Hi, teachers and parents keep asking us for a coding toy that leaves something on paper. I'd like us to make a small robot that drives over a sheet on a table and draws in three colours, changing colour by itself. Children from about seven program it from a browser, over the robot's own Wi-Fi. It should also follow a line, make sounds, show a lit face and notice the edge of the table before it goes over. Plan on 40,000 a year.

It has to take the washable felt-tips we already buy: 10.5 mm across, 131 mm long, 6 g each, with the first 28.6 mm from the nib stepped down to 8.2 mm. Children swap them by hand. They should see the markers while it works, but fingers must stay out, so there'll be some kind of lid, and they will lean on it when it's open. It must take 30 N at its free edge. I want at least 15 mm/s when drawing, a colour change within 10 s, and each colour's nib landing within 1 mm of the same spot. Sharp corners have to come out sharp, with no little loops.

With the lid shut, keep it within 200 mm long, 150 mm wide and 200 mm high so it fits the classroom trays, and under 600 g so small hands can carry it. It should run 3 hours on a charge; reckon on 3 W average. Schools have drawers full of Micro-B USB cables, so it charges from those. Toy rules say the battery may only be reached with a tool.

**Design reasoning**

**What sharp corners demand**

A robot on two driven wheels can turn on the spot, but only the axle's midpoint stands still. A nib anywhere else draws an arc at each corner. So whichever marker is working must stand exactly there.

Three fixed markers, each with its own lift, would be simple. On a circle 12.5 mm in radius they stand 21.7 mm apart. With one on the midpoint, the other two would sweep arcs of that radius. I use a carousel instead. Its axis lies 12.5 mm behind the axle, and each of its three stations brings a marker to the midpoint.

**Fitting the drive round the carousel**

Geared 28BYJ-48 steppers drive the wheels. DC motors would need encoders to draw to length; steppers are simply counted. On a 50 mm wheel, 4,096 half steps a turn give 157 / 4,096 = 0.038 mm each. At 45 deg/s the robot draws at 19.6 mm/s.

Each wheel has 18 mN m at that speed, so the pair pushes with 2 × 0.018 / 0.025 = 1.4 N. If the front ball carried half of a 5 N robot and slid at a friction of 0.2, it would cost 0.5 N. The nib adds under 0.1 N.

The width follows from the middle outward. The carousel's gear reaches 23.0 mm from its axis and the motor cans end at 23.5. The motor faces lie at 42.5, the wheel hubs end at 54 and the skirt is at 64: 128 mm in all. A 12 mm nylon ball 63.5 mm ahead of the axle carries the front. Head and battery are centred between ball and axle to keep weight on it.

**Lowering one marker and not three**

Lifting the whole carousel would put all three nibs down together. Instead each marker is gripped in a nylon sleeve that slides in the acetal carousel. The sleeves ride on a ring of the chassis, which holds idle nibs 5.5 mm above the paper. At the drawing station the ring has a gap, filled by the pad of an acetal lever lying on a nylon cam.

The cam falls 3 mm, and the lever multiplies that by 46.9 / 19.7 to 7.1 mm at the pad, more than the nib needs. A spring of 0.05 N/mm follows the marker down. On paper it is still compressed by 3.5 mm, which with the weight gives about 0.25 N.

Raised, spring and marker press about 0.53 N on the pad, so 1.25 N on the cam. At 3 mm that is 4 mN m against the SG90 servo's 50. The harder case is a child pushing a marker in. I allow 10 N, or 24 N on the cam. A dwell concentric with the servo's shaft takes it without turning the servo.

**Finding the same spot three times**

A third stepper turns the carousel through 30 and 90 teeth. At 15 deg/s a third of a turn takes 8 s.

A sprung wire drops into one of three V notches and takes up the gear's backlash. With 1.3 N, 35° flanks and a friction of 0.2 it centres with 1.3 × tan 24° × 21 mm = 12 mN m, against an estimated 10 of drag. Climbing out takes 1.5 × tan 46° × 21 = 33 plus the drag, so about 43 of the motor's 50. A stiffer spring would centre better but use up the motor's margin.

The carousel is held at both ends: a journal in a chassis post below, and the drum in the bore of a fixed cover above. With the marker straight in its sleeve, guide play moves the nib by 0.15 + 0.30 × 46/57 = 0.39 mm, the play of the keys between drum and carousel by 0.1 mm, and journal play by another 0.24 mm.

**A lid that gets leaned on**

The markers stand 32.5 mm out of the platform, enough to grasp, under a clear polycarbonate dome hinged at the rear. A lift-off lid would escape the leaning load, but it would get lost.

The open dome's edge is 94 mm from its hinge, so 30 N makes 2.8 N m. The arms rest on a bevel about 7 mm from the hinge axis, which puts some 200 N on each stub. That decides the details: a thick hinge floor in the deck tied by cross walls, a nylon cap on two 2.6 × 12 screws, and a dome wall that swells between the arms.

**Power and charging**

Three hours at 3 W is 9 Wh. One large cell could hold that, but boosting it to 5 V at the 1.8 A peak would draw about 3 A. Two 18350 cells in line, 7.4 V and 1,300 mAh, hold 9.6 Wh and peak at 1.7 A through a step-down converter. The power switch enables that converter, so it stops every drive.

The pack lies behind a floor door with two captive screws. The Micro-B socket sits at the bottom of a 13 × 9 mm well in the rear panel. Plug bodies may be up to 8.5 mm thick, and a 7.5 mm well would take only those up to 7. The power lamp stands beside the well, because too little wall is left for it between well and switch.

**Seeing the table and showing a face**

Two edge sensors look down 15.5 mm ahead of the ball, which gives 0.8 s at full speed. Two line sensors and a colour sensor share their board. Lamps behind a baffle and a smoked visor make the face, and a 28 mm speaker sits behind slots in the chest. An ESP32 on the main board provides the Wi-Fi.

**Shells for 40,000 a year**

At this volume the structural and running pieces are injection moulded. ABS serves for shells and wheels, polycarbonate for what must be clear, acetal and nylon for most of what slides. The ABS drum turns slowly in its ABS cover and needs grease. Shell walls are 1.4 mm and the helmet's 1.2, to save mass.

Moulding asks for draft: 1° on the skirt's wall and 0.6° on most ribs. Side openings cost slides: two on the chassis for the motor, servo and lever seats, one on the skirt for the rear panel, one on the body for the speaker slots. Tyres are pressed rubber, springs are formed wire, and the face's diffusers are cut from film.

**Putting it together and getting back in**

Everything that moves the pens or wheels mounts on the chassis, which sets the track and the gear centres. The carousel's upper bearing is the exception: its cover is screwed into the body. Servo, lever and motors go in first, then carousel, sleeves, detent, springs and drum. Skirt, main board and battery follow.

Head, deck, dome, window, carousel cover and body form a separate top, lowered on and held by four screws from below. Leads along the floor are held in forks, and none crosses a moving joint. A folded lead to the face lets the top lift far enough to unplug it.

**Check against the brief**

- Size: met, at 179 long, 128 wide and 182 mm high with the lid shut, against 200, 150 and 200.
- Mass: a rough sum of the pieces gives 520 g, under 600 g; to be weighed.
- Drawing speed: met, 19.6 mm/s against 15.
- Colour change: 8 s plus about 0.6 s of lifting and lowering, within the 10 s. To be tested, because leaving a notch takes about 43 of the motor's 50 mN m and rests on an assumed friction.
- Nib position: the clearances add to about 0.7 mm. To be tested, because the detent beats the drag only narrowly and the upper bearing's place depends on the body.
- Sharp corners: to be tested. The layout puts the nib on the axle's midpoint, but the same play can leave an arc of up to about 0.7 mm radius, and wheel slip goes unseen.
- Lid, 30 N: partly missed. I estimate first yield near 34 N, in the dome's rim or the cap, a thin margin that is still to be tested. Unless it is held, the robot tips back well before 30 N. The dome must stop at about 60° instead of 128°, so that its free edge stays nearly above the skirt's rear and a downward lean rocks the robot back only about 2°, until the skirt meets the table; whether hands still reach the markers must be tried. The rim and cap must be thickened by an amount still to be worked out for that stop.
- Running time: 9.6 / 3 = 3.2 h with a new pack, less the charge left when the controller parks at 6.6 V. To be tested; a pack that has lost a tenth of its capacity falls short. Must an aged pack still last 3 hours? That takes larger cells and a longer bay.
- Micro-B cables: met. The thickest plug body the standard allows, 10.6 × 8.5 mm, fits the well with 9 - 8.5 = 0.5 mm to spare in height.
- Table edge: partly missed. The sensors see an edge that the robot drives toward, but at less than about 8° to the edge a tyre, which runs 10 mm outside them, gets there first. In reverse nothing looks down, so the controller must be programmed to reverse only over ground already covered. One more edge sensor ahead of each wheel and one behind it, outside the tyres' tracks, must replace that limit. They need small boards and leads of their own, because the rounded front leaves no room for a wider floor board.
- Markers: the given size fits, with about 0.3 mm to spare in diameter at the drum's hole and round the nose. It stays visible through the dome and is swapped by hand, by the 32.5 mm that stand out.
- Fingers kept out: partly missed. The shut lid does it, with at most about 7 mm open beside the head, too little for a child's finger, but opening the lid doesn't stop the drives. A switch held closed by the shut dome must feed the wheel and carousel motors, so that lifting the dome cuts them. It must also tell the controller to pause and raise the marker, because one pushed in with the lever down would meet the paper before its seat.
- Battery behind a tool: met, by the door's two cross-recess screws.
- Wi-Fi, line following, face and sound: provided, to be tested. The charger's settings must also be proved on a first board.
- Programming from a browser: not shown. The page isn't part of this model; it must be written and tried with seven-year-olds.

The model that follows doesn't yet have the dome's 60° stop with its thicker rim and cap, the edge sensors at the wheels or the lid switch. All three hold up its release, because each alters a mould or a board.

design.py (build123d, millimetres) builds the pieces and their assembly, and ends with product, the parts list, where each made piece names the folder of its shop programs. Its other words: bodies: what moves as one, the first standing still; joins: how the copies of a body hold; joints: a tree, each at 0 in the pose drawn; after: joints that move first; holds_by: the pair that keeps a setting, or hand, or load; stops: copies that meet at the end of a range; couples: gears, screws, belts and cables; followers: pushed along until they touch; rolls: how it runs on the floor; springs: their two ends; cables: drawn only; order: each copy with the way it comes from, and how far; show: about six seconds of the product at work; slack: loose by nature, but captive; along: threaded on before the wire is fixed; bends: pressed aside as the other moves; yearly: how many are made in a year; spec: the ratings, loads, sizes and flows of such a product; drives: what moves each axis; tools: tool points with their payload. Part 1 of 3:

FILE: design.py
"""A two-wheeled robot that draws with three markers. +y is forward; the origin is on the paper under the carousel."""
import math
from collections import namedtuple
from functools import cache

from build123d import *


# Mouldings
WALL, THIN = 1.4, 1.1  # shells; ribs and inner pieces
SKIN = 1.2  # helmet, visor, changer cover and the drum's roof
GAP = 0.2
DRAFT, RIB_DRAFT = 1, 0.6
SHUT_DRAFT = 3  # edges along which cavity and core shut on each other
ROOT = 0.6  # the radius in a shell's inside corners
VESTIGE = 0.5  # room for what is left of a gate
FAR = 150  # a cut of this size goes through everything

# Thread-forming screws and their bosses
Screw = namedtuple("Screw", "d length pilot clear boss well")
SMALL = Screw(2.2, 6.5, 1.7, 2.5, 4.6, 5)
CASE = Screw(2.6, 8, 2.1, 2.9, 5.4, 5.8)
MOTOR = Screw(2.9, 8, 2.3, 3.2, 6, 6.4)
LONG, HINGE = SMALL._replace(length=8), CASE._replace(length=12)
FLANGED, FLANGE_D = CASE._replace(length=6), 7  # holds the carousel down
STEPPED, STEP_D, STEP_L = SMALL._replace(length=5.5), 3.6, 6  # its shoulder is the lever's pivot
CAPTIVE, WAIST_D, WAIST_L = SMALL._replace(length=10, clear=1.9), 1.6, 5.6  # stays in the cell door
SPECIALS = {FLANGED: "flanged", STEPPED: f"shouldered ({STEP_D} x {STEP_L})", CAPTIVE: f"captive waisted ({WAIST_D} x {WAIST_L})"}
POST_D, SPIGOT = 6.2, 1.2

# Skirt
SKIRT_R, SKIRT_Z, SKIRT_TOP, SKIRT_EDGE = 64, 2.5, 40, 5
SKIRT_FRONT, SKIRT_CORNER = 115, 48
SKIRT_FALL, SKIRT_LOW = 30, 16  # the top falls from this y to this height at the front
SKIRT_PLAY = 0.45
SILL_PROP = 90  # its bearing from the rear screw
SKIRT_SCREWS = [((31, -48.5), 29), ((56.5, 72), 21)]  # place and seat

# Body and window
BODY_R, BODY_LEAN = 53.7, 7.5  # at the skirt's top
SILL, SHOULDER = 49, 81
WINDOW_END = 12.6
LIP_R, LIP_H = 49.5, 2.4
LEDGE_R, LUG_FOOT = 48, 40.5  # the ledge and the two lugs that carry the changer cover
TABS, TAB_H = (-175, -140, -40, -5), 3.5  # the window's tabs inside the deck: bearings, height
NOSE, NOSE_LEAN, CREASE, CHEST_LEAN = 109, 5, 48, 20  # the chest's middle facets
CHEEK, CHEEK_TURN, CHEEK_LEAN, FACET_EDGE = 88, 52, 10, 6  # its side facets
CHIN = 24  # half width
SLOTS, SLOT_PITCH, SLOT_H = (12, 18, 20, 18, 12), 4, 1.6  # speaker slots
REAR_SCREW, REAR_SEAT = (47.5, -17.5), 37
FRONT_SCREW, FRONT_SEAT = (42, 54), 62
RIB_OFFSET, BEAM_DEPTHS, GUSSET = 3.8, (9, 6), (37, 58)  # ribs beside the screws of neck and deck; a gusset's x at the top and z at the wall

# Deck
DECK_TOP, DECK_LOW = 98.5, 85
SHOULDER_ARC = [(48.2, SHOULDER), (45.2, 91), (40.8, 100)]
SHOULDER_TAPER, DECK_RIM = 8, 4
CHEST_EDGE = 2
DECK_FALL, DECK_BLEND = (31, 60), 25
PLATFORM_R, PLATFORM_TOP = 34.5, 104
RECESS_W, RECESS_FLOOR, RECESS_BACK = 31, 84.5, -38.1
STOP_R = 46.4  # here the recess's floor ends in a bevel, on which the open dome's arms rest
SLOT_BACK = -36.3  # the recess is deeper behind the arms
DECK_SCREW = (42, 19)
TOWER_SCREW, TOWER_SEAT = (15, -21.6), 92  # the deck's rear screws, ahead of the hinge

# Dome and its hinge
DOME_R, DOME_Z, DOME_TOP, DOME_EDGE, DOME_CUT = 39.2, DECK_TOP, 162, 32, 24.1
HINGE_Y, HINGE_Z, STUB_D = -42, 90.2, 4
ARM_X, ARM_R, ARM_TOP, ARM_BACK_R, ARM_EDGE = (10.5, 15.3), 3.2, 108, 7, 1
ARM_RIBS = [(10.7, 12.5, 126), (13.4, 15.1, 121.6)]  # inner and outer x, and the z of the point
ARM_RIB_PROUD, ARM_RIB_POINT = (6.2, 0.8), 3.8  # at the rim and at the highest point; the point's length
DOME_WALL, DOME_OPEN, ARM_LEAN = 1.3, 128, 14
DOME_BEAD, BEAD_R, BEAD_LEAN = 0.6, 80, 4  # between the arms the wall swells toward the rim, most beside them
CATCH_W, CATCH_Z, CATCH_BITE = 17, 149.5, 1.3
CAP_W, CAP_FRONT = 20.4, -39.7
CAP_SCREW, CAP_SEAT = (3.9, -42.5), 80.1

# Head, about its own centre
HEAD_Y, HEAD_Z, HEAD_R = 64, 126, 50
HEAD_FLAT = 24.4  # y of the flat that the dome shuts against
HEAD_FLOOR, HEAD_ROOF = -38, 47
HEAD_SCREWS, HEAD_SEAT = [(0, 39), (-29, -26.5), (29, -26.5)], 18
CREST_R, CREST_TOP, CREST_FOOT, CREST_END, CREST_END_R = 55.5, 24.5, 30, 36.5, 90
CROWN_INSET, CROWN_EDGE = 0.5, 2
CREST_SCREW = (10, 0)
EAR_R, EAR_FACE_R, EAR_X, EAR_TIP = 19.5, 14, 51.5, 56.5
EAR_FLANGE_R, EAR_FLANGE_X, EAR_RIB = 21.3, 42.7, 6
INSERT_R, INSERT_SEAT = 11.6, 50
NECK_R, NECK_FLANGE_R, NECK_BORE, NECK_RIB, NECK_SCREW = 24, 27, 34, 10, (16.5, 12.5)
VISOR_W, VISOR_H, VISOR_LAP = 74, 50, 2.5
BAFFLE_Y, BAFFLE_DEPTH, BAFFLE_SCREW, BAFFLE_EAR = 27, 6, (12, 30.5), 1.8
EYE, EYE_R, EYE_BAND, EYE_SPLIT, MOUTH, MOUTH_W, FILM = (15, 5), 10, 3.5, 3, (0, -12), 12, 0.5

# Rear panel; places are (x, z)
PANEL_W, PANEL_H, PANEL_Z, PANEL_CORNER = 31, 29, 19, 5
PANEL_SCREW, PANEL_SEAT = (20.5, -54.3), 31  # its place is (x, y)
SWITCH_Z, SWITCH_RECESS, SWITCH_FLOOR, SWITCH_TRAVEL = 22.4, (21, 7.8), -61, 4
KNOB_W, KNOB_H = 7.2, 4.2
USB_Z, USB_RECESS, USB_LIP = 10.3, (13, 9), 0.3  # a well for the overmould of a Micro-B plug, up to 10.6 x 8.5
USB_FLOOR = -54.5
USB_SHELL, USB_H = (8, 3), 5  # Molex 105133 micro-USB B receptacle, over its flared mouth
SWITCH_BODY = (11.6, 4.4)  # its three pins stand one travel apart
LAMP, LAMP_D, PINHOLE = (-10, 14.8), 3, (8.2, 14.8)
LAMP_SPACER, SWITCH_LEVER = 9, 13.5  # their heights over the board

# Chassis and running gear
FLOOR_Z = 3
FLOOR = FLOOR_Z + WALL
STATION_R = 12.5  # the markers' circle: the axle crosses it at the front
WHEEL_D, TRACK, TYRE_W, RIM_R, HUB_END, TYRE_STRETCH = 50, 96, 5, 22.8, 54, 0.4
AXLE_Y, AXLE_Z = STATION_R, WHEEL_D / 2
VENTS, VENT_SIZE, VENT_PITCH, VENT_X = 4, (2, 17), 4, 29.5  # under each motor
BALL_D, CASTER_Y, CASTER_SCREW, CASTER_SEAT = 12, 76, 12, 10.2
# 28BYJ-48 geared stepper
CAN_D, CAN_L, CAN_OFFSET, LUG_PITCH, LUG_W, LUG_T = 28, 19, 8, 35, 7, 0.8
SHAFT_D, SHAFT_FLATS, SHAFT_L, FLATS_L = 5, 3, 10, 6
MOTOR_FACE = 42.5
# SG90 servo
SERVO_L, SERVO_W, SERVO_H, SERVO_OFFSET, SERVO_PITCH = 22.8, 12.2, 22.7, 5.7, 28
SERVO_LUG, SERVO_LUG_T, SERVO_CAP, SPLINE_D, SPLINE_L, SPLINE_TEETH = 15.9, 2.5, 26.7, 4.8, 3.2, 21
SERVO_X, SERVO_Y, SERVO_Z = 27.2, 44.5, 31.5  # its gear cap stands off the lever by more than the lever's side play
# Lift cam and lever. The dwell, in degrees each way, is wider than a tooth of the spline, and lets no load turn the servo.
CAM_BASE, CAM_THROW, CAM_DWELL, CAM_TURN, CAM_SEAT = 4.2, 3, 20, 120, -4.8
LEVER_X, LEVER_DEPTH, LEVER_DROP, LEVER_SEAT, LEVER_EYE, LEVER_SWING = (-4.1, -1.3), 6.5, 4, 1.8, 7, 9.1
# Pack of two 18350 cells in line, its in-line plug and the 28 mm speaker
CELL_D, CELL_L, CELL_Y, CELL_Z, ARCH_X = 18.4, 72, 50.2, 14.7, 29
DOOR_SCREW, DOOR_SEAT, DOOR_EAR, PAD = (40.4, 45.6), 6.4, (8.4, 7.2), (56, 8, 1.6)
INLINE_AT, INLINE_SIZE, INLINE_Z = (-17, 64.6), (10, 5.8), (12.2, 22.6, 27.5)  # z: foot, shoulder, top
SPEAKER_D, SPEAKER_T, SPEAKER_Y, SPEAKER_Z = 28, 2.2, 100, 33.5

# Markers
MARKER_D, BARREL_TOP, MARKER_TOP, CAROUSEL_TURN = 10.5, 129, 136.5, 24
NOSE_D, NIB_Z = 8.2, 5.5
STATIONS = (90, 210, 330)  # pink, blue, green
# Changer
TRACK_R, TRACK_Z, TRACK_GAP, RAMP, LIFT, HEADROOM = 17.3, 33, 13.4, 0.8, 7, 1.2
TRACK_END = 16.9  # the track's ends stop at this y, clear of the lever's falling pad
MODULE, GEAR_TEETH, PINION_TEETH, BACKLASH = 0.5, 90, 30, 0.1
GEAR_Z, GEAR_TOP, DETENT_TOP, GUIDE_TOP, COLUMN_TOP = 37, 41, 43.5, 46, 69
DETENT_R, NOTCH, NOTCH_FLANK, HOME_R, HOME_ANGLE = 21.7, 1, 35, 20.55, -66
JOURNAL_D, JOURNAL_L, PIVOT_PLAY, END_FLOAT, PIVOT_DRAFT = 5.4, 3.3, 0.15, 0.3, 3
COLUMN_D, SLEEVE_D, GATE_PIP = 6, 13.1, (0, -7)
KEY_W, SOCKET_PLAY = 1.4, 0.1  # three keys on the column keep the drum's holes over the sleeves' guides
# The jaws are relieved outside: spread by a marker 0.2 over size they measure 13.1 in the 13.6 guide
JAW_BITE, JAW_L, JAW_RELIEF, FUNNEL, SPRING_CUP = 0.2, 11, 0.4, 2.2, 3.5
# 0.05 N/mm: with the weight of marker and sleeve the nib presses 0.25 N
SPRING_WIRE, SPRING_D, SPRING_COILS, SPRING_FREE, SPRING_FITTED = 0.6, 14.6, 8, 23, 14
PINION_ANGLE, INDEX_TURN, INDEX_FACE = 220, 280, 32.5
WIRE_D, WIRE_Z, WIRE_EYE, WIRE_TAIL, WIRE_NOSE, DETENT_SCREW = 0.8, 42.2, 1.6, 6, 1.6, (26, -22)
HOME_Z, HOME_SCREW_R, HOME_REACH, HOME_BLADE = 42.8, 22.5, 16, 2.1
LEAF_T, LEAF_GAP = 0.15, 0.65  # the home switch's leaves are light, so that the detent can seat the carousel against them
# Carousel drum and changer cover
DRUM_R, DRUM_FOOT = 21, 75.3
STEM_D, LEAD_RIB_R = 9.4, 5.72
COVER_R, COVER_SCREW = 32, (37.5, -26)
COVER_TOP, COVER_EDGE, COVER_FRONT, COVER_FLAT, RING_R, RING_H = 79, 1.8, 12.2, 48.6, 26, 3.5
WING_Y, WING_INSET, WING_BLEND, WHEEL_ARCH = -4, 3.4, 6, 51.3  # the cover's flanks, which hide the motors

# Boards and leads
BOARD_T, CORE_D, POWER_D = 1, 0.8, 1.3  # cores of AWG 28, and AWG 22 from the cell
FORK_X, FORK_YS, FORK_Z = 28, (-5, 21), 11  # forks that grip the leads along the floor
FRONT_FORK_X, FRONT_FORK_Z = 28, 29
RISERS = {"index": ((-28, 29.5), 5), "rear": ((27.5, 29.5), 6), "home": ((31.5, 29.5), 2)}  # where a lead climbs to the main board, and its cores
DRIVE_LEAD_X, DRIVE_LEAD_Z = 39, 54.4
MAIN_Z, MAIN_OUTLINE = 57.5, [(12, 34), (15, 25.5), (24, 25.5), (24, 34), (36, 34), (36, 59), (31, 59), (31, 69), (35, 69), (35, 75), (23.5, 90)]
MAIN_REAR_SCREW, MAIN_FRONT_SCREW = (19.5, 29.5), (21, 80)
REAR_Y, REAR_SIZE, REAR_Z, REAR_BOARD_SCREW = -49, (31, 27), 19, (12.3, 10)
FACE_SIZE, FACE_SCREW = (58, 36), (21, -12)
SENSOR_Z, SENSOR_Y, SENSOR_SIZE, SENSOR_SCREW = 10.5, 91.5, (90, 13), 32.8
LINE_X, EDGE_X = 9.5, 40  # the edge sensors run ahead of the caster
# JST plugs: (ways, pitch), place on the board, turn. Only the three motors share a kind.
XH2, XH3, XH5, PH2, PH3, PH4, PH6, PH8 = (2, 2.5), (3, 2.5), (5, 2.5), (2, 2), (3, 2), (4, 2), (6, 2), (8, 2)
MAIN_PLUGS = {
    "left": (XH5, (-31.5, 45), 90), "right": (XH5, (31.5, 45), 90), "index": (XH5, (-20, 38.5), 0),
    "rear": (PH6, (20, 37.5), 0), "home": (PH2, (0, 37.5), 0), "servo": (PH3, (25, 62), 90), "floor": (PH8, (24, 71.5), 0),
    "cell": (XH3, (-25, 63.5), 270), "speaker": (XH2, (-27.5, 73.5), 0), "face": (PH4, (0, 62), 0)}
REAR_PLUG, FACE_PLUG, SENSOR_PLUG = (5.5, 28.8), (0, 13), 21.2


def slope(angle):
    return math.tan(math.radians(angle))


def polar(r, angle, centre=(0, 0)):
    return centre[0] + r * math.cos(math.radians(angle)), centre[1] + r * math.sin(math.radians(angle))


def both(*places):
    """Each place on the left and on the right."""
    return [(side * x, y) for x, y in places for side in (-1, 1)]


def body_r(z):
    return BODY_R - (z - SKIRT_TOP) * slope(BODY_LEAN)


def skirt_r(z):
    return SKIRT_R - (z - SKIRT_Z) * slope(DRAFT)


def bundle(cores, d=CORE_D):
    """The diameter of a lead."""
    return d + 1.1 * d / math.sin(math.pi / cores)


# Places that follow from the sizes
SEAM_Z = SHOULDER - WALL
PINION_AT = polar(MODULE * (GEAR_TEETH + PINION_TEETH) / 2, PINION_ANGLE)
INDEX_SCREWS = [polar(LUG_PITCH / 2, INDEX_TURN + turn, polar(CAN_OFFSET, INDEX_TURN, PINION_AT)) for turn in (-90, 90)]
DRIVE_SCREWS = [(AXLE_Y + side * LUG_PITCH / 2, AXLE_Z + CAN_OFFSET) for side in (-1, 1)]
SERVO_SCREWS = [(SERVO_Y + SERVO_OFFSET + side * SERVO_PITCH / 2, SERVO_Z) for side in (-1, 1)]
SERVO_LEDGE = SERVO_Z - SERVO_W / 2
LEVER_PIVOT = (SERVO_SCREWS[1][0], SERVO_Z - LEVER_DROP)
LEVER_LEDGE = LEVER_PIVOT[1] - LEVER_EYE / 2 - GAP
JOURNAL_Z = GEAR_Z - JOURNAL_L
SERVO_SEAT = SERVO_X - SERVO_LUG - SERVO_LUG_T
SPLINE_TIP = SERVO_X - SERVO_CAP - SPLINE_L
DOOR_SCREWS = both(DOOR_SCREW)
SLEEVE_FLANGE = GUIDE_TOP + LIFT - TRACK_Z
SPRING_Z = TRACK_Z + SLEEVE_FLANGE + FUNNEL
SPRING_TOP = SPRING_Z + SPRING_FITTED
CASTER_SCREWS = both((CASTER_SCREW, CASTER_Y))
SENSOR_SCREWS = both((SENSOR_SCREW, SENSOR_Y))
NECK_PLACES = both(NECK_SCREW, (NECK_SCREW[0], -NECK_SCREW[1]))
NECK_SCREWS = [(x, HEAD_Y + y) for x, y in NECK_PLACES]
BAFFLE_SCREWS = both(BAFFLE_SCREW, (BAFFLE_SCREW[0], -BAFFLE_SCREW[1]))
COVER_FLOOR = SILL + THIN
TAB_R = body_r(SHOULDER) - WALL - 2.2
FORK_Y = MAIN_FRONT_SCREW[1]
MAIN_SCREWS = both(MAIN_REAR_SCREW, MAIN_FRONT_SCREW)
HOME_SCREW = polar(HOME_REACH, HOME_ANGLE + 90, polar(HOME_SCREW_R, HOME_ANGLE))
HOME_PEG = polar(4, HOME_ANGLE + 90, HOME_SCREW)
MARKER_PLACES = [polar(STATION_R, angle) for angle in STATIONS]
FLANGE_Z = HEAD_FLOOR + WALL + 0.35  # the collar's flange, clear of the draft on the head's floor
CAP_BACK, CAP_ROOF = HINGE_Y - STUB_D / 2 - 0.1, HINGE_Z + STUB_D / 2 + 0.1
SPRUE_SEAT = CREST_R - THIN - 0.42
FACE_Y = BAFFLE_Y - BAFFLE_DEPTH
BASE = (Align.CENTER, Align.CENTER, Align.MIN)


def across(axis, at):
    """The plane square to an axis. Places on it are (y, z), (x, z) or (x, y)."""
    return {"x": Plane.YZ.offset(at), "y": Plane.XZ.offset(-at), "z": Plane.XY.offset(at)}[axis]


def boss(places, root, tip, d, axis="z", draft=RIB_DRAFT, mode=Mode.ADD):
    """Round bosses that narrow from root to tip, where they are d across."""
    way = Vector([math.copysign(axis == name, tip - root) for name in "xyz"])
    length = abs(tip - root)
    with Locations(*[Plane(across(axis, root).from_local_coords(place), z_dir=way).location for place in places]):
        if draft:
            Cone(d / 2 + length * slope(draft), d / 2, length, align=BASE, mode=mode)
        else:
            Cylinder(d / 2, length, align=BASE, mode=mode)


def bore(places, mouth, floor, d, axis="z", draft=0):
    """Round holes, d across at their floor."""
    boss(places, mouth, floor, d, axis, draft, Mode.SUBTRACT)


def pilot(places, mouth, floor, screw, axis="z"):
    """Pilot holes with a lead-in, drafted about the middle of the thread."""
    bore(places, mouth, floor, screw.pilot - (2 * abs(floor - mouth) - screw.length) * slope(RIB_DRAFT), axis, RIB_DRAFT)
    bore(places, mouth, mouth + math.copysign(0.3, floor - mouth), screw.pilot, axis, draft=45)


def rib(places, root, tip, size, axis="z", corner=0, turn=0, draft=RIB_DRAFT, mode=Mode.ADD):
    """Ribs or blocks that narrow from root to tip, where they have the size given."""
    solids = []
    for place in places:
        ends = []
        for at, grow in ((root, abs(tip - root) * slope(draft)), (tip, 0)):
            with BuildSketch(across(axis, at)) as end, Locations(place):
                if corner:
                    RectangleRounded(size[0] + 2 * grow, size[1] + 2 * grow, corner + grow, rotation=turn)
                else:
                    Rectangle(size[0] + 2 * grow, size[1] + 2 * grow, rotation=turn)
            ends.append(end.sketch.face().outer_wire())
        solids.append(Solid.make_loft(ends, ruled=True))
    add(solids, mode=mode)


def pocket(places, mouth, floor, size, axis="z", corner=0, turn=0, draft=0):
    rib(places, mouth, floor, size, axis, corner, turn, draft, Mode.SUBTRACT)


def plate(points, start, end, axis="z", mode=Mode.ADD):
    """A polygon drawn across the axis, from start to end."""
    with BuildSketch(across(axis, start)) as outline:
        add(Face(Wire.make_polygon(points)))
    extrude(outline.sketch, end - start, dir=[axis == name for name in "xyz"], mode=mode)


def turned(points, mode=Mode.ADD):
    """A polygon of (radius, z) revolved about z."""
    with BuildSketch(Plane.XZ) as section:
        add(Face(Wire.make_polygon(points)))
    revolve(section.sketch, Axis.Z, mode=mode)


def trim(point, normal):
    """Cuts off what lies beyond a plane."""
    with Locations(Plane(point, z_dir=normal)):
        Box(4 * FAR, 4 * FAR, 2 * FAR, align=BASE, mode=Mode.SUBTRACT)


def level(builder, at, axis="z"):
    """The edges that lie in one plane across an axis."""
    k = "xyz".index(axis)
    return builder.edges().filter_by(lambda edge: all(abs(tuple(edge @ along)[k] - at) < 0.001 for along in (0, 0.3, 0.6)))


def ball(r, centre=(0, 0, 0), pole=(0, 1, 0), mode=Mode.ADD):
    with Locations(Plane(centre, x_dir=(1, 0, 0) if pole[2] else (0, 0, -1), z_dir=pole)):
        Sphere(r, mode=mode)


def stadium(width, height, start, end, mode=Mode.ADD):
    with BuildSketch(across("y", start)) as outline:
        SlotOverall(width, height)
    extrude(outline.sketch, end - start, dir=(0, 1, 0), mode=mode)


def post(places, top, screw, d=POST_D):
    """Posts on the chassis floor for screws from above, cored from below."""
    boss(places, FLOOR, top, d)
    bore(places, FLOOR_Z, top - screw.length - THIN, d - 2 * THIN, draft=RIB_DRAFT)
    pilot(places, top, top - screw.length, screw)


def well(places, seat, screw=CASE):
    """Wells in the chassis floor for screws from below, each with a socket for the boss that stands on it."""
    boss(places, FLOOR, seat + SPIGOT, screw.well + 2 * THIN)
    bore(places, FLOOR_Z, seat - WALL, screw.well, draft=RIB_DRAFT)
    bore(places, seat + SPIGOT, seat, screw.boss + GAP, draft=8)
    bore(places, seat, seat - WALL, screw.clear)


def web(start, end, top):
    """A rib on the chassis floor from one place to another."""
    (x0, y0), (x1, y1) = start, end
    rib([((x0 + x1) / 2, (y0 + y1) / 2)], FLOOR, top, (math.dist(start, end), THIN), turn=math.degrees(math.atan2(y1 - y0, x1 - x0)))


def gear_outline(teeth):
    """Involute teeth of 20 degrees, the first on +x."""
    pitch_r = MODULE * teeth / 2
    base_r = pitch_r * math.cos(math.radians(20))
    radii = (pitch_r - 1.25 * MODULE, pitch_r, pitch_r + MODULE)

    def involute(r):
        angle = math.acos(min(base_r / r, 1))
        return math.tan(angle) - angle

    halves = [math.degrees((math.pi * MODULE - BACKLASH) / (4 * pitch_r) + involute(pitch_r) - involute(r)) for r in radii]
    edges = []
    for k in range(teeth):
        at = 360 * k / teeth
        rise, fall = ([polar(r, at + side * half) for r, half in zip(radii, halves)] for side in (-1, 1))
        edges += [Edge.make_three_point_arc(*rise), Edge.make_line(rise[-1], fall[-1]), Edge.make_three_point_arc(*fall[::-1]),
                  Edge.make_line(fall[0], polar(radii[0], at + 360 / teeth - halves[0]))]
    return Face(Wire(edges))


def serration(d, turn):
    """The teeth of the SG90's output."""
    return [polar(d / 2 - 0.25 * (k % 2), turn + 180 * k / SPLINE_TEETH) for k in range(2 * SPLINE_TEETH)]


def flatted_bore(start, end):
    """The seat on the stepper's 5 mm shaft with its flats, 0.05 tight, with a lead-in."""
    with BuildSketch(across("z", start)) as seat:
        Circle((SHAFT_D - 0.05) / 2)
        Rectangle(SHAFT_D, SHAFT_FLATS - 0.05, mode=Mode.INTERSECT)
    extrude(seat.sketch, end - start, mode=Mode.SUBTRACT)
    bore([(0, 0)], start, start + 0.4, SHAFT_D - 0.4, draft=45)


# The skin: whole bodies that the shells are cut from. An inset gives the room inside.

def u_plan(r, front, z, corner=0):
    """A half circle at the rear and straight flanks."""
    with BuildSketch(across("z", z)) as plan:
        with BuildLine():
            ThreePointArc((-r, 0), (0, -r), (r, 0))
            Polyline((r, 0), (r, front), (-r, front), (-r, 0))
        make_face()
        if corner:
            fillet(plan.vertices().group_by(Axis.Y)[-1], corner)
    return plan.sketch


@cache
def below_skirt_top(inset=0):
    radius = ((SKIRT_FRONT - SKIRT_FALL) ** 2 + (SKIRT_TOP - SKIRT_LOW) ** 2) / (2 * (SKIRT_TOP - SKIRT_LOW))
    with BuildPart() as room:
        with BuildSketch(Plane.YZ):
            with BuildLine():
                arc = CenterArc((SKIRT_FALL, SKIRT_TOP - radius), radius - inset, 10, 80)
                Polyline(arc @ 1, (-FAR, SKIRT_TOP - inset), (-FAR, -FAR), ((arc @ 0).X, -FAR), arc @ 0)
            make_face()
        extrude(amount=FAR, both=True)
    return room.part


@cache
def chin_room(half_width):
    with BuildPart() as room:
        rib([(0, FAR)], CREASE, SKIRT_Z - 2, (2 * half_width, 2 * (FAR - CASTER_Y)), draft=SHUT_DRAFT)
    return room.part


@cache
def skirt_form(inset=0):
    with BuildPart() as form:
        levels = [(z, SKIRT_R - skirt_r(z) + inset) for z in (SKIRT_Z - bool(inset), SKIRT_TOP + 1)]
        loft([u_plan(SKIRT_R - less, SKIRT_FRONT - less, z, SKIRT_CORNER - less) for z, less in levels], ruled=True)
        add(below_skirt_top(inset), mode=Mode.INTERSECT)
        walls = [face for face in form.faces() if abs(face.normal_at().Z) < 0.1]
        tops = [face for face in form.faces() if face.normal_at().Z > 0.5]
        fillet([edge for face in tops for edge in face.edges() if any(edge in wall.edges() for wall in walls)], SKIRT_EDGE - inset)
        add(chin_room(CHIN + GAP + inset), mode=Mode.SUBTRACT)
    return form.part


@cache
def hull(inset=0):
    """The body: a cone at the rear, leaning flanks and a chest of four facets."""
    def facet(point, turn, lean):
        normal = Vector(*polar(1, 90 - turn), slope(lean)).normalized()
        trim(Vector(point) - normal * inset, normal)

    with BuildPart() as form:
        loft([u_plan(body_r(z) - inset, FAR, z) for z in (0, PLATFORM_TOP)], ruled=True)
        facet((0, NOSE, SKIRT_Z), 0, NOSE_LEAN)
        facet((0, NOSE - (CREASE - SKIRT_Z) * slope(NOSE_LEAN), CREASE), 0, CHEST_LEAN)
        for side in (-1, 1):
            facet((*polar(CHEEK, 90 - side * CHEEK_TURN), SKIRT_Z), side * CHEEK_TURN, CHEEK_LEAN)
        fillet([edge for edge in form.edges() if edge.center().Y > WINDOW_END and 1 < edge.center().Z < PLATFORM_TOP - 1], FACET_EDGE - inset)
    return form.part


@cache
def head_socket(inset=0):
    with BuildPart() as room:
        ball(HEAD_R + 0.8 + inset, (0, HEAD_Y, HEAD_Z), pole=(0, 0, 1))
        trim((0, 0, DECK_LOW - inset), (0, 0, -1))
        trim((0, HEAD_FLAT - 0.3 - inset, PLATFORM_TOP), (0, -1, -slope(DRAFT)))
    return room.part


def shoulder(inset, y):
    """Half of the deck's section. It leans further in toward the front."""
    lean = y * slope(SHOULDER_TAPER) / (SHOULDER_ARC[-1][1] - SHOULDER)
    with BuildSketch(across("y", y)) as half:
        with BuildLine():
            arc = ThreePointArc(*[(r - inset * (1.1 + lean / 2) - lean * (z - SHOULDER), z) for r, z in SHOULDER_ARC])
            Polyline(arc @ 1, (0, (arc @ 1).Y), (0, SHOULDER), arc @ 0)
        make_face()
    return half.sketch.face()


def under_deck_top(form, inset, edge_r):
    """Cuts a form to the deck's top, which is flat under the dome and falls toward the neck, and rounds the edge."""
    with BuildPart() as cut:
        add(form)
        with BuildSketch(across("x", -FAR)) as side:
            fall = [(y - inset / 4, z - inset) for y, z in zip(DECK_FALL, (DECK_TOP, DECK_LOW - 0.3))]
            Polygon((-FAR, 0), (FAR, 0), (FAR, fall[1][1]), fall[1], fall[0], (-FAR, fall[0][1]), align=None)
            for (y, _), radius in zip(fall, (DECK_BLEND - inset, DECK_BLEND + inset)):
                fillet(side.vertices().filter_by_position(Axis.X, y - 0.1, y + 0.1), radius)
        extrude(amount=2 * FAR, mode=Mode.INTERSECT)
        edges = [edge for face in cut.faces() if face.normal_at().Z > 0.85 for edge in face.edges()]
        fillet([edge for edge in edges if edges.count(edge) == 1 and edge.center().Y < NOSE - 1], edge_r - inset)
    return cut.part


@cache
def deck_form(inset=0):
    """Round shoulders with a soft rim round the dome's foot; toward the neck they run into the chest's facets."""
    with BuildPart() as shoulders:
        revolve(shoulder(inset, 0), -Axis.Z, 180)
        flank = Solid.make_loft([shoulder(inset, y).outer_wire() for y in (0, NOSE)], ruled=True)
        add([flank, flank.mirror(Plane.YZ)])
    with BuildPart() as form:
        add(under_deck_top(shoulders.part, inset, DECK_RIM))
        add(under_deck_top(hull(inset), inset, CHEST_EDGE), mode=Mode.INTERSECT)
        with BuildPart() as platform:
            boss([(0, 0)], DECK_TOP - WALL - 1, PLATFORM_TOP - inset, 2 * (PLATFORM_R - inset), draft=3)
            trim((0, HEAD_FLAT - 0.6 - inset, PLATFORM_TOP), (0, 1, slope(DRAFT)))
            fillet(platform.edges().group_by(Axis.Z)[-1], ROOT if inset else 1)
        if not inset:
            fillet(level(form, DECK_TOP).filter_by(lambda edge: edge.geom_type == GeomType.CIRCLE and edge.radius < PLATFORM_R + 1), ROOT)
        add(head_socket(inset), mode=Mode.SUBTRACT)
        boss([(0, HEAD_Y)], DECK_LOW - inset - 1, DECK_LOW - inset, 2 * (NECK_R + 0.5 - inset), draft=0)
        with BuildPart(mode=Mode.SUBTRACT):
            mouth = DECK_TOP + 1 - inset
            floor = RECESS_FLOOR - (inset or 2)
            rib([(0, SLOT_BACK - 10)], mouth, floor, (RECESS_W + 2 * inset, 20 + 2 * inset))
            if not inset:
                bore([(0, 0)], floor, RECESS_FLOOR, 2 * STOP_R, draft=180 - DOME_OPEN)
            pocket([(0, RECESS_BACK + 5)], RECESS_FLOOR - inset, mouth, (CAP_W - 0.2 - 2 * inset, 9.7 - 2 * inset), draft=RIB_DRAFT)
    return form.part


@cache
def dome_form(inset=0):
    with BuildPart() as form:
        r = DOME_R - inset
        turned([(0, DOME_Z), (r, DOME_Z), (r - (DOME_TOP - inset - DOME_Z) * slope(RIB_DRAFT), DOME_TOP - inset), (0, DOME_TOP - inset)])
        fillet(form.edges().group_by(Axis.Z)[-1], DOME_EDGE - inset)
    return form.part.rotate(Axis.Z, 90)


@cache
def head_form(side, inset=0):
    """The front (1) or the back (-1) of the helmet."""
    with BuildPart() as form:
        ball(HEAD_R - inset)
        trim((0, 0, 0), (0, -side, 0))
        trim((0, 0, HEAD_FLOOR + inset * WALL / SKIN), (0, side * slope(RIB_DRAFT), -1))
        trim((0, 0, HEAD_ROOF - inset), (0, side * slope(RIB_DRAFT), 1))
        trim((0, HEAD_FLAT - HEAD_Y + inset, 0), (0, -1, 0))
        if inset == SKIN:
            flats = [face for face in form.faces().filter_by(GeomType.PLANE) if abs(face.center().Y) > 1]
            fillet([edge for face in flats for edge in face.edges().filter_by(GeomType.CIRCLE)], ROOT)
    return form.part


@cache
def crest_ends(inset=0):
    """The crest's plan: an arc at each end."""
    with BuildPart() as form:
        for side, mode in ((1, Mode.ADD), (-1, Mode.INTERSECT)):
            boss([(0, side * (CREST_END_R - CREST_END))], 0, CREST_R + 1, 2 * (CREST_END_R - inset - 0.8), draft=SHUT_DRAFT, mode=mode)
    return form.part


@cache
def crest_form(top_inset=0, flank_inset=0):
    """The crest's section, revolved about the ears' axis."""
    foot = Vector(CREST_FOOT, math.sqrt(HEAD_R ** 2 - CREST_FOOT ** 2))
    edge = Vector(CREST_TOP, math.sqrt(CREST_R ** 2 - CREST_TOP ** 2))
    low, high = foot * 2 - edge - Vector(flank_inset * 1.15, 0), edge * 2 - foot - Vector(flank_inset * 1.15, 0)
    with BuildPart() as form:
        with BuildSketch(Plane.XZ.rotated((180, 0, 0))):
            Polygon((-low.X, 0), (low.X, 0), (low.X, low.Y), (high.X, high.Y), (-high.X, high.Y), (-low.X, low.Y), align=None)
            Circle(CREST_R - top_inset, mode=Mode.INTERSECT)
            Rectangle(2 * (CREST_FOOT - THIN - flank_inset), FAR, mode=Mode.INTERSECT)  # a land in place of a feather edge
        revolve(axis=Axis.X)
    return form.part


# Shells

@cache
def panel_room():
    with BuildPart() as room:
        rib([(0, PANEL_Z)], -FAR, -BODY_R - 4, (PANEL_W + 0.3, PANEL_H + 0.3), "y", PANEL_CORNER + 0.15, draft=0)
    return room.part


@cache
def make_skirt():
    with BuildPart() as skirt:
        for ((x, y), seat), centre in zip(SKIRT_SCREWS, ((0, 0), (SKIRT_R - SKIRT_CORNER, SKIRT_FRONT - SKIRT_CORNER))):
            boss(both((x, y)), SKIRT_TOP, seat, CASE.boss)
            turn = math.degrees(math.atan2(y - centre[1], x - centre[0]))
            for place, angle in zip(both(polar(6, turn, (x, y))), (-turn, turn)):
                rib([place], SKIRT_TOP, seat + 2, (8, 0.9), turn=angle)
        boss(both(PANEL_SCREW), SKIRT_TOP, PANEL_SEAT, SMALL.boss)
        add(skirt_form(WALL / 2), mode=Mode.INTERSECT)
        add(skirt_form() - skirt_form(WALL))
        add(hull(-SKIRT_PLAY), mode=Mode.SUBTRACT)
        for (place, seat), depth in zip(SKIRT_SCREWS, (8.5, 11)):
            pilot(both(place), seat, seat + depth, CASE)
        pilot(both(PANEL_SCREW), PANEL_SEAT, PANEL_SEAT + 7.3, SMALL)
        add(panel_room(), mode=Mode.SUBTRACT)
        with BuildPart():  # ribs that keep the wheels on their shafts
            rib(both((HUB_END + 5.5, AXLE_Y)), SKIRT_TOP, AXLE_Z - 4, (10, 0.9))
            add(skirt_form(WALL / 2), mode=Mode.INTERSECT)
    return skirt.part


@cache
def window_room():
    with BuildPart() as room:
        plate([(-FAR, SILL), (WINDOW_END, SILL), (WINDOW_END + (FAR - SILL) * slope(SHUT_DRAFT), FAR), (-FAR, FAR)], -FAR, FAR, "x")
    return room.part


@cache
def below_body():
    """What lies under the body's lower edge, which follows the skirt and drops to the floor at the chin."""
    with BuildPart() as room:
        add(below_skirt_top(WALL))
        add(chin_room(CHIN), mode=Mode.SUBTRACT)
        rib([(0, FAR)], -FAR, SKIRT_Z, (2 * CHIN + 10, 2 * FAR), draft=0)
    return room.part


@cache
def make_body():
    with BuildPart() as body:
        add(hull())
        trim((0, 0, SHOULDER), (0, 0, 1))
        add(hull(WALL).split(across("z", SEAM_Z), Keep.BOTTOM), mode=Mode.SUBTRACT)
        fillet(level(body, SEAM_Z), ROOT)
        add([below_body(), window_room()], mode=Mode.SUBTRACT)
        with BuildPart():
            # the lip behind the window, the ledge and lugs for the changer cover, the case bosses, and a rib over the speaker
            turned([(LEDGE_R, SILL - THIN), (LIP_R + 2.2, SILL - THIN), (LIP_R + 2.2, SILL), (body_r(SILL) - WALL - 0.15, SILL),
                    (body_r(SILL + LIP_H) - WALL - 0.15, SILL + LIP_H), (LIP_R, SILL + LIP_H), (LIP_R, SILL), (LEDGE_R, SILL)])
            trim((0, -1, 0), (0, 1, 0))
            boss(both(COVER_SCREW), SILL, SILL - SPIGOT - THIN, CASE.boss + 2.4)
            boss(both(COVER_SCREW), SILL, LUG_FOOT, CASE.boss)
            turn = math.degrees(math.atan2(COVER_SCREW[1], COVER_SCREW[0]))
            for place, angle in zip(both(polar(5, turn, COVER_SCREW)), (-turn, turn)):
                rib([place], SILL, LUG_FOOT + 1, (6, THIN), turn=angle)
            boss(both(REAR_SCREW), SILL, REAR_SEAT, CASE.boss)
            turn = math.degrees(math.atan2(REAR_SCREW[1], REAR_SCREW[0]))
            for place, angle in zip(both(polar(3, turn, REAR_SCREW)), (-turn, turn)):
                rib([place], SILL - THIN, SKIRT_TOP - 1, (3, 3), turn=angle)
            boss(both(FRONT_SCREW), SEAM_Z, FRONT_SEAT, CASE.boss)
            rib(both((FRONT_SCREW[0] + 6, FRONT_SCREW[1])), SEAM_Z, FRONT_SEAT + 2, (8, 0.9))
            # gussets take the deck's screws down the flanks; beams take the neck's to the case bosses and the chest
            with BuildPart():
                rib([(BODY_R, DECK_SCREW[1] + side * RIB_OFFSET) for side in (-1, 1)], SEAM_Z, GUSSET[1], (2 * (BODY_R - GUSSET[0]), THIN))
                trim((GUSSET[0], 0, SEAM_Z - 2), (GUSSET[1] - SEAM_Z + 2, 0, GUSSET[0] - body_r(GUSSET[1]) + WALL + 1))
                mirror(about=Plane.YZ)
            for side, depth in zip((-1, 1), BEAM_DEPTHS):
                rib([(0, HEAD_Y + side * NECK_SCREW[1] + RIB_OFFSET)], SEAM_Z, SEAM_Z - depth, (2 * BODY_R, THIN))
            rib(both((NECK_SCREW[0] - RIB_OFFSET, HEAD_Y)), SEAM_Z, SEAM_Z - BEAM_DEPTHS[1] + 1, (THIN, 2 * (NECK_SCREW[1] + RIB_OFFSET)))
            rib([(0, SPEAKER_Y + 5)], SEAM_Z, SPEAKER_Z + SPEAKER_D / 2 + 0.1, (0.9, 10))
            add(hull(WALL / 3), mode=Mode.INTERSECT)
        bore(both(COVER_SCREW), SILL, SILL - SPIGOT, CASE.boss + 0.1, draft=10)
        pilot(both(COVER_SCREW), SILL - SPIGOT, LUG_FOOT + THIN, CASE)
        pilot(both(REAR_SCREW), REAR_SEAT, REAR_SEAT + CASE.length, CASE)
        pilot(both(FRONT_SCREW), FRONT_SEAT, FRONT_SEAT + CASE.length, CASE)
        bore(both(FRONT_SCREW), SHOULDER, FRONT_SEAT + CASE.length + THIN, CASE.boss - 2 * THIN, draft=RIB_DRAFT)
        # the top plate: sockets for the deck, and ways for the carousel drum and the face lead
        boss(both(DECK_SCREW), SHOULDER, SHOULDER + SPIGOT, CASE.boss + 2.4)
        bore(both(DECK_SCREW), SHOULDER + SPIGOT, SHOULDER, CASE.boss + GAP, draft=8)
        bore(both(DECK_SCREW) + NECK_SCREWS, SHOULDER, SEAM_Z, CASE.clear)
        pocket([(0, 11)], SHOULDER, SEAM_Z, (72, 71), corner=6)
        pocket([(0, 36.5)], SHOULDER, SEAM_Z, (85, 20), corner=5)
        pocket([(0, HEAD_Y + RIB_OFFSET)], SHOULDER, SEAM_Z, (22, 22), corner=4)
        pocket(both((28.5, HEAD_Y + 1)), SHOULDER, SEAM_Z, (16, 16), corner=4)
        pocket([(0, HEAD_Y + 22)], SHOULDER, SEAM_Z, (32, 7), corner=3)
        for k, width in enumerate(SLOTS):
            pocket([(0, SPEAKER_Z + (k - len(SLOTS) // 2) * SLOT_PITCH)], FAR, SPEAKER_Y, (width, SLOT_H), "y", 0.7)
    return body.part


@cache
def window_form():
    """The band of the body's cone, with the tongue that lies inside the deck."""
    tongue = body_r(SHOULDER) - WALL - 0.45
    with BuildPart() as form:
        loft([u_plan(body_r(z), NOSE, z) for z in (SILL, SHOULDER)], ruled=True)
        loft([u_plan(r, NOSE, z) for r, z in ((tongue, SHOULDER), (tongue - 0.45, SHOULDER + SPIGOT))], ruled=True)
        pocket([(0, RECESS_BACK - 3.2)], SHOULDER + TAB_H, SHOULDER, (RECESS_W + 6, 16), draft=DRAFT)  # for the stop of the dome
    return form.part


@cache
def make_window():
    with BuildPart() as window:
        add(window_form())
        with BuildPart(mode=Mode.SUBTRACT):
            loft([u_plan(body_r(z) - WALL, FAR, z) for z in (SILL, SHOULDER)], ruled=True)
            with BuildPart(mode=Mode.SUBTRACT):  # the tongue's ledge, which leaves room for the floor of the dome's hinge
                rib([(0, 0)], SHOULDER - THIN, SHOULDER, (FAR, 3 * FAR), draft=0)
                pocket([(0, RECESS_BACK - 3.2)], SHOULDER - THIN, SHOULDER, (RECESS_W + 6, 16), draft=RIB_DRAFT)
        extrude(u_plan(TAB_R + 0.3, FAR, SHOULDER - THIN), 3, dir=(0, 0, 1), mode=Mode.SUBTRACT)
        for angle in TABS:
            rib([polar(TAB_R, angle)], SHOULDER - THIN, SHOULDER + TAB_H, (1.3, 8), turn=angle)
        trim((0, WINDOW_END - GAP, SILL), (0, 1, -slope(SHUT_DRAFT)))
    return window.part


@cache
def make_deck():
    stub_r = STUB_D / 2 + 0.1
    with BuildPart() as deck:
        add(deck_form())
        add(deck_form(WALL), mode=Mode.SUBTRACT)
        with BuildPart():  # a thick floor and two cross walls take the open dome's stop
            rib([(0, RECESS_BACK - 5.4)], DECK_TOP, CAP_SEAT, (RECESS_W + 5, 14))
            rib(both((CAP_W, SLOT_BACK + 0.7)), DECK_TOP, SHOULDER + SPIGOT + GAP, (CAP_W + 2, 1.8))
            boss(both(DECK_SCREW), DECK_TOP, SHOULDER, CASE.boss)
            rib(both((DECK_SCREW[0] + 4, DECK_SCREW[1])), DECK_TOP, SHOULDER + SPIGOT + GAP, (4, THIN))
            add(deck_form(WALL / 2), mode=Mode.INTERSECT)
        with BuildPart():
            rib([(0, RECESS_BACK - 5.4)], SHOULDER, CAP_SEAT, (RECESS_W + 5, 14))
            boss([(0, 0)], SHOULDER, CAP_SEAT, 2 * (body_r(SHOULDER) - WALL - GAP), mode=Mode.INTERSECT)
        bore([(0, 0)], PLATFORM_TOP, PLATFORM_TOP - WALL, 2 * DRUM_R + 0.6)
        pilot(both(DECK_SCREW), SHOULDER, SHOULDER + 9.5, CASE)
        # the rear bosses stand on the cover's towers, and webs tie them to the platform's wall
        boss(both(TOWER_SCREW), PLATFORM_TOP - WALL, TOWER_SEAT, CASE.boss)
        turn = math.degrees(math.atan2(TOWER_SCREW[1], TOWER_SCREW[0]))
        for place, angle in zip(both(polar(4.8, turn, TOWER_SCREW)), (-turn, turn)):
            rib([place], PLATFORM_TOP - WALL, DECK_TOP - WALL, (5.4, THIN), turn=angle)
        pilot(both(TOWER_SCREW), TOWER_SEAT, PLATFORM_TOP - WALL - 0.6, CASE)
        bore([(0, HEAD_Y)], DECK_LOW, SHOULDER, NECK_BORE)
        bore(NECK_SCREWS, DECK_LOW, SHOULDER, CASE.boss + 0.3)
        # saddles for the dome's stubs
        x = CAP_W / 2 - 1.1
        for back, top, width in ((HINGE_Y - 1.2, HINGE_Z - stub_r, 2), (HINGE_Y + stub_r + 0.05, HINGE_Z + stub_r - GAP, 1.6)):
            rib(both((x, (back + RECESS_BACK + 0.6) / 2)), RECESS_FLOOR - 0.5, top, (width, RECESS_BACK + 0.6 - back))
        bore(both(CAP_SCREW), RECESS_FLOOR, CAP_SEAT, CASE.clear)
    return deck.part

@cache
def hinge_cap_form():
    back, top = CAP_BACK - WALL, DECK_TOP - 0.4
    lean = (top - RECESS_FLOOR) * slope(SHUT_DRAFT)
    with BuildPart() as form:
        plate([(back - 0.35, RECESS_FLOOR), (CAP_FRONT, RECESS_FLOOR), (CAP_FRONT - lean, top), (CAP_FRONT - 2.2, top), (back - GAP, CAP_ROOF + 1.5)], -CAP_W, CAP_W, "x")
        fillet(form.edges().filter_by(Axis.X).filter_by_position(Axis.Z, CAP_ROOF, top + 1).filter_by_position(Axis.Y, -FAR, CAP_FRONT - 2), 1.5)
        rib([(0, HINGE_Y)], RECESS_FLOOR, top + 1, (CAP_W + GAP - 2 * lean, 20), draft=SHUT_DRAFT, mode=Mode.INTERSECT)
    return form.part


@cache
def make_hinge_cap():
    with BuildPart() as cap:
        add(hinge_cap_form())
        pocket(both((CAP_SCREW[0] + CASE.boss / 2 + 5, CAP_BACK + 5)), RECESS_FLOOR, CAP_ROOF, (9.8, 10), draft=RIB_DRAFT)  # over the stubs
        pocket([(0, CAP_BACK + 5.4)], RECESS_FLOOR, HINGE_Z - STUB_D / 2, (2.2, 10), corner=0.8, draft=RIB_DRAFT)
        pilot(both(CAP_SCREW), RECESS_FLOOR, CAP_ROOF + 1.5, CASE)
    return cap.part


@cache
def hinge_arm():
    """The right arm: a knuckle round the stub, and a back that curves over into the dome."""
    hinge, (inner, outer) = (HINGE_Y, HINGE_Z), ARM_X
    with BuildPart() as arm:
        with BuildSketch(across("x", inner - 0.05)) as side:
            with BuildLine():
                arc = CenterArc(hinge, ARM_R, 180 - DRAFT, 180 + DRAFT - ARM_LEAN)
                front, back = [arc @ end + (arc % end) * ((z - (arc @ end).Y) / (arc % end).Y) for end, z in ((1, DOME_Z), (0, ARM_TOP))]
                Polyline(arc @ 1, front, (5 - DOME_R, DOME_Z), (5 - DOME_R, ARM_TOP), back, arc @ 0)
            make_face()
            fillet(side.vertices().group_by(Axis.Y)[-1].sort_by(Axis.X)[0], ARM_BACK_R)
        extrude(amount=outer - inner + 0.1)
        rims = [edge for face in arm.faces().filter_by(Axis.X) for edge in face.edges()]
        fillet([edge for edge in rims if edge.center().Y < SLOT_BACK], ARM_EDGE)
        for half in (1, -1):  # draft each way from the stub's axis
            for x, way in ((inner, -1), (outer, 1)):
                trim((x, 0, HINGE_Z), (way, 0, half * slope(RIB_DRAFT)))
        # the back is dressed to lie flat on the recess's bevel
        bearing = math.degrees(math.asin((inner + outer) / 2 / STOP_R)) - 90
        point, normal = Vector(*polar(STOP_R, bearing), RECESS_FLOOR), Vector(*polar(-slope(DOME_OPEN - 90), bearing), -1)
        axis = Vector(0, *hinge)
        trim(axis + (point - axis).rotate(Axis.X, -DOME_OPEN), normal.rotate(Axis.X, -DOME_OPEN))
        boss([hinge], inner + 1, inner - 3.5, STUB_D, "x", draft=0)
    return arm.part


@cache
def arm_ribs():
    """Two pointed ribs, with a groove between them, run from the right arm up the dome."""
    top = ARM_RIBS[0][2]
    with BuildPart() as ribs:
        with BuildSketch(across("y", -DOME_R / 2)) as outline:
            for inner, outer, point in ARM_RIBS:
                less = (point - DOME_Z) * slope(RIB_DRAFT)
                Polygon((inner, DOME_Z), (outer, DOME_Z), (outer - less, point - ARM_RIB_POINT), (inner + less, point), align=None)
            fillet([corner for corner in outline.vertices() if corner.Y > DOME_Z], 0.3)
        extrude(amount=DOME_R)
        turned([(0, DOME_Z), (DOME_R + ARM_RIB_PROUD[0], DOME_Z), (DOME_R + ARM_RIB_PROUD[1], top), (0, top)], Mode.INTERSECT)
    return ribs.part


@cache
def make_dome():
    with BuildPart() as dome:
        add([hinge_arm(), arm_ribs()])
        mirror(about=Plane.YZ)
        with BuildPart():
            height = ARM_RIBS[0][2] - DOME_Z
            with Locations((0, BEAD_R - DOME_R - DOME_BEAD, DOME_Z)):
                Cone(BEAD_R, BEAD_R - height * slope(BEAD_LEAN), height, align=BASE)
            rib([(0, -DOME_R)], DOME_Z, DOME_TOP, (2 * ARM_X[0] + 2, DOME_R), draft=0, mode=Mode.INTERSECT)
        add(dome_form())
        add(dome_form(DOME_WALL), mode=Mode.SUBTRACT)
        # the catch hangs from the edge of the arch
        with BuildPart():
            rib([(0, DOME_CUT)], DOME_TOP, CATCH_Z, (CATCH_W, 3.8))
            add(dome_form(DOME_WALL / 2), mode=Mode.INTERSECT)
        trim((0, DOME_CUT, DOME_Z), (0, 1, slope(RIB_DRAFT)))
        reach = HEAD_FLAT + CATCH_BITE
        plate([(DOME_CUT - 1, CATCH_Z), (DOME_CUT - 0.4, CATCH_Z), (reach, CATCH_Z + 1), (reach, CATCH_Z + 1.6), (DOME_CUT - 1, CATCH_Z + 1.6)], -CATCH_W / 2 + 2, CATCH_W / 2 - 2, "x")
    return dome.part


@cache
def make_rear_panel():
    with BuildPart() as panel:
        with BuildPart():
            turned([(0, 0), (skirt_r(0), 0), (skirt_r(SKIRT_TOP), SKIRT_TOP), (0, SKIRT_TOP)])
        rib([(0, PANEL_Z)], -FAR, -BODY_R, (PANEL_W, PANEL_H), "y", PANEL_CORNER, draft=0, mode=Mode.INTERSECT)
        turned([(0, 0), (skirt_r(0) - WALL - 0.1, 0), (skirt_r(SKIRT_TOP) - WALL - 0.1, SKIRT_TOP), (0, SKIRT_TOP)], Mode.SUBTRACT)
        with BuildPart():  # the flange behind the skirt's wall
            turned([(skirt_r(z) - WALL - less, z) for z, less in ((0, 0.1), (SKIRT_TOP, 0.1), (SKIRT_TOP, 0.1 + THIN), (0, 0.1 + THIN))])
            with BuildPart(mode=Mode.INTERSECT):
                rib([(0, PANEL_Z + 0.7)], -FAR, -BODY_R + 5, (PANEL_W + 4.4, PANEL_H + 1.4), "y", 1.5, draft=0)
                rib([(0, PANEL_SEAT - 3.6)], -FAR, -BODY_R + 5, (2 * PANEL_SCREW[0] + 7.4, 7), "y", 0.4, draft=0)
            pocket([(0, PANEL_Z - 5)], -FAR, 0, (PANEL_W - 2.4, PANEL_H + 7.6), "y", PANEL_CORNER - 1)
        with BuildPart():  # forked lugs for the screws into the skirt
            x, y = PANEL_SCREW
            rib(both((x - 0.3, PANEL_SEAT - WALL / 2)), -SKIRT_R, y + 2.6, (7, WALL - 0.06), "y")
            pocket(both((x, y + 2)), PANEL_SEAT, PANEL_SEAT - WALL, (SMALL.clear, SMALL.clear + 4), corner=1.2)
            turned([(0, 0), (skirt_r(0) - WALL - 0.5, 0), (skirt_r(SKIRT_TOP) - WALL - 0.5, SKIRT_TOP), (0, SKIRT_TOP)], Mode.INTERSECT)
        with BuildPart():
            for z, (w, h), floor in ((SWITCH_Z, SWITCH_RECESS, SWITCH_FLOOR), (USB_Z, USB_RECESS, USB_FLOOR)):
                rib([(0, z)], -SKIRT_R, floor + 1.2, (w + 2 * WALL, h + 2 * WALL), "y", 2)
            trim((0, -SKIRT_R, PANEL_Z - PANEL_H / 2), (0, slope(RIB_DRAFT), -1))
            boss(both(REAR_BOARD_SCREW), -SKIRT_R, REAR_Y, SMALL.boss - GAP, "y")
            boss([PINHOLE], -SKIRT_R, REAR_Y - 3, 3.8, "y")  # leads a pin to the reset button
            boss(both((REAR_BOARD_SCREW[0] + 1, SWITCH_Z + 1)), -SKIRT_R, REAR_Y, 2, "y")
            turned([(0, 0), (skirt_r(0) - WALL / 2, 0), (skirt_r(SKIRT_TOP) - WALL / 2, SKIRT_TOP), (0, SKIRT_TOP)], Mode.INTERSECT)
        pocket([(0, SWITCH_Z)], -SKIRT_R - 1, SWITCH_FLOOR, SWITCH_RECESS, "y", 0.6, draft=DRAFT)
        pocket([(0, USB_Z)], -SKIRT_R - 1, USB_FLOOR, USB_RECESS, "y", 1.2, draft=RIB_DRAFT)
        fillet(panel.faces().filter_by(GeomType.CONE).sort_by(Axis.Y)[0].inner_wires().sort_by(Axis.Z)[0].edges(), USB_LIP)
        pocket([(0, SWITCH_Z)], -SKIRT_R, REAR_Y, (KNOB_W + SWITCH_TRAVEL + 0.6, KNOB_H + 2 * GAP), "y", 0.4)
        pocket([(0, USB_Z)], -SKIRT_R, REAR_Y, (USB_SHELL[0] + 0.9, USB_SHELL[1] + 0.9), "y", 0.6)
        pocket([(0, USB_Z)], USB_FLOOR + 1.2, USB_FLOOR + 0.8, (USB_SHELL[0] + 0.9, USB_SHELL[1] + 0.9), "y", 0.6, draft=45)
        bore([LAMP], REAR_Y, -SKIRT_R - 1, LAMP_D + 0.1, "y", DRAFT)
        bore([PINHOLE], -SKIRT_R - 1, REAR_Y, 1.1, "y")
        bore([PINHOLE], REAR_Y, SWITCH_FLOOR - 0.6, 1.6, "y", RIB_DRAFT)
        pilot(both(REAR_BOARD_SCREW), REAR_Y, SWITCH_FLOOR + 1, SMALL, "y")
    return panel.part


@cache
def make_slider():
    """About the switch lever's axis; z = 0 lies on the board."""
    back = REAR_Y - SWITCH_FLOOR - 2.4
    with BuildPart() as slider:
        rib([(0, 0)], back, back + 1, (KNOB_W + 2 * SWITCH_TRAVEL + 1, KNOB_H + 2), corner=0.8, draft=0)
        rib([(0, 0)], back + 1, back + 5.6, (KNOB_W - 0.1, KNOB_H - 0.1), corner=0.8)
        fillet(slider.edges().group_by(Axis.Z)[-1], 0.5)
        pocket([(0, 0)], back, SWITCH_LEVER, (1.96, 1.96))
    return slider.part


# Head

def head_openings(side):
    """Seats for ears and collar on the seam, each with ribs behind its flange."""
    with BuildPart() as ribs:
        reach = side * HEAD_R
        ear_y = math.sqrt(EAR_FLANGE_R ** 2 - EAR_RIB ** 2)
        for z in (-EAR_RIB, EAR_RIB):
            rib(both((EAR_FLANGE_X + 1, z)), reach, side * (ear_y + 0.5), (5, 1), "y")
            rib(both((EAR_FLANGE_X - 1, z)), reach, side * (ear_y - 4), (1.6, 1.2), "y")
        neck_y = math.sqrt(NECK_FLANGE_R ** 2 - NECK_RIB ** 2)
        rib(both((NECK_RIB, FLANGE_Z + 0.8)), reach, side * (neck_y + 0.6), (1, 4.4), "y")
        rib(both((NECK_RIB, FLANGE_Z + WALL + 1)), reach, side * (neck_y - 3), (1.2, 1.8), "y")
        add(head_form(side, SKIN / 2), mode=Mode.INTERSECT)
    add(ribs.part)
    for way in (-1, 1):
        bore([(0, 0)], way * HEAD_R, way * (EAR_FLANGE_X + 1.5), 2 * EAR_R + 0.5, "x")
    bore([(0, 0)], HEAD_FLOOR - 1, FLANGE_Z, 2 * NECK_R + 0.3)
    bore(both(CREST_SCREW), HEAD_R, HEAD_ROOF - 2, SMALL.clear)


@cache
def make_head_front():
    with BuildPart() as shell:
        boss(HEAD_SCREWS, HEAD_R, HEAD_SEAT, SMALL.boss, "y")
        boss(BAFFLE_SCREWS, HEAD_R, BAFFLE_Y + BAFFLE_EAR, SMALL.boss, "y")
        add(head_form(1, SKIN / 2), mode=Mode.INTERSECT)
        add(head_form(1) - head_form(1, SKIN))
        head_openings(1)
        stadium(VISOR_W + 0.3, VISOR_H + 0.3, BAFFLE_Y, HEAD_R + 1, Mode.SUBTRACT)
        pilot(HEAD_SCREWS, HEAD_SEAT, HEAD_SEAT + 9.5, SMALL, "y")
        pilot(BAFFLE_SCREWS, BAFFLE_Y + BAFFLE_EAR, BAFFLE_Y + 8.2, SMALL, "y")
    return shell.part


@cache
def make_head_back():
    with BuildPart() as shell:
        boss(HEAD_SCREWS, -HEAD_R, HEAD_SEAT + SPIGOT, SMALL.well + 2 * THIN, "y")
        ball(HEAD_R - SKIN / 2, mode=Mode.INTERSECT)
        add(head_form(-1) - head_form(-1, SKIN))
        head_openings(-1)
        bore(HEAD_SCREWS, HEAD_SEAT + SPIGOT, HEAD_SEAT, SMALL.boss + GAP, "y", draft=8)
        bore(HEAD_SCREWS, -HEAD_R, HEAD_SEAT - WALL, SMALL.well, "y", draft=RIB_DRAFT)
        bore(HEAD_SCREWS, HEAD_SEAT, HEAD_SEAT - WALL, SMALL.clear, "y")
        catch, flat = [(0, CATCH_Z - HEAD_Z + 0.45)], HEAD_FLAT - HEAD_Y
        rib(catch, flat + SKIN, flat + CATCH_BITE + 0.4 + THIN, (CATCH_W + GAP, 4.8), "y", 1.5)
        pocket(catch, flat, flat + CATCH_BITE + 0.4, (CATCH_W - 2, 2.6), "y", 0.5)
    return shell.part


@cache
def crown_form():
    with BuildPart() as form:
        add(crest_form(0, CROWN_INSET))
        add(crest_ends(), mode=Mode.INTERSECT)
        top = form.faces().filter_by(GeomType.SPHERE)
        fillet([edge for face in top for edge in face.edges() if abs(edge.center().X) < CREST_TOP - 2 and abs(edge.center().Y) > CREST_END - 4], CROWN_EDGE)
    return form.part


@cache
def make_crown():
    with BuildPart() as crown:
        add(crown_form())
        with BuildPart(mode=Mode.SUBTRACT):  # the room for the stripe, open at the flanks
            add(crest_form(THIN, -2))
            rib(both((CREST_TOP - CROWN_INSET + 5.1, 0)), 0, CREST_R, (10, FAR))
            add(crest_ends(WALL), mode=Mode.INTERSECT)
        boss(both(CREST_SCREW), CREST_R - THIN - 0.6, HEAD_ROOF, SMALL.boss)
        pilot(both(CREST_SCREW), HEAD_ROOF, HEAD_ROOF + 6, SMALL)
        with BuildPart(mode=Mode.SUBTRACT):
            ball(HEAD_R + 0.05, pole=(1, 0, 0))
            trim((0, 0, HEAD_ROOF - 0.1), (0, 0, 1))
        trim((0, 0, 10), (0, 0, -1))
        feet = crown.edges().filter_by(lambda edge: abs((edge @ 0.5).length - HEAD_R) < 0.1 and not crest_ends(WALL / 2).is_inside(edge @ 0.5) and edge.length > 10)
        chamfer(feet, 0.6)  # a land in place of a feather edge
    return crown.part
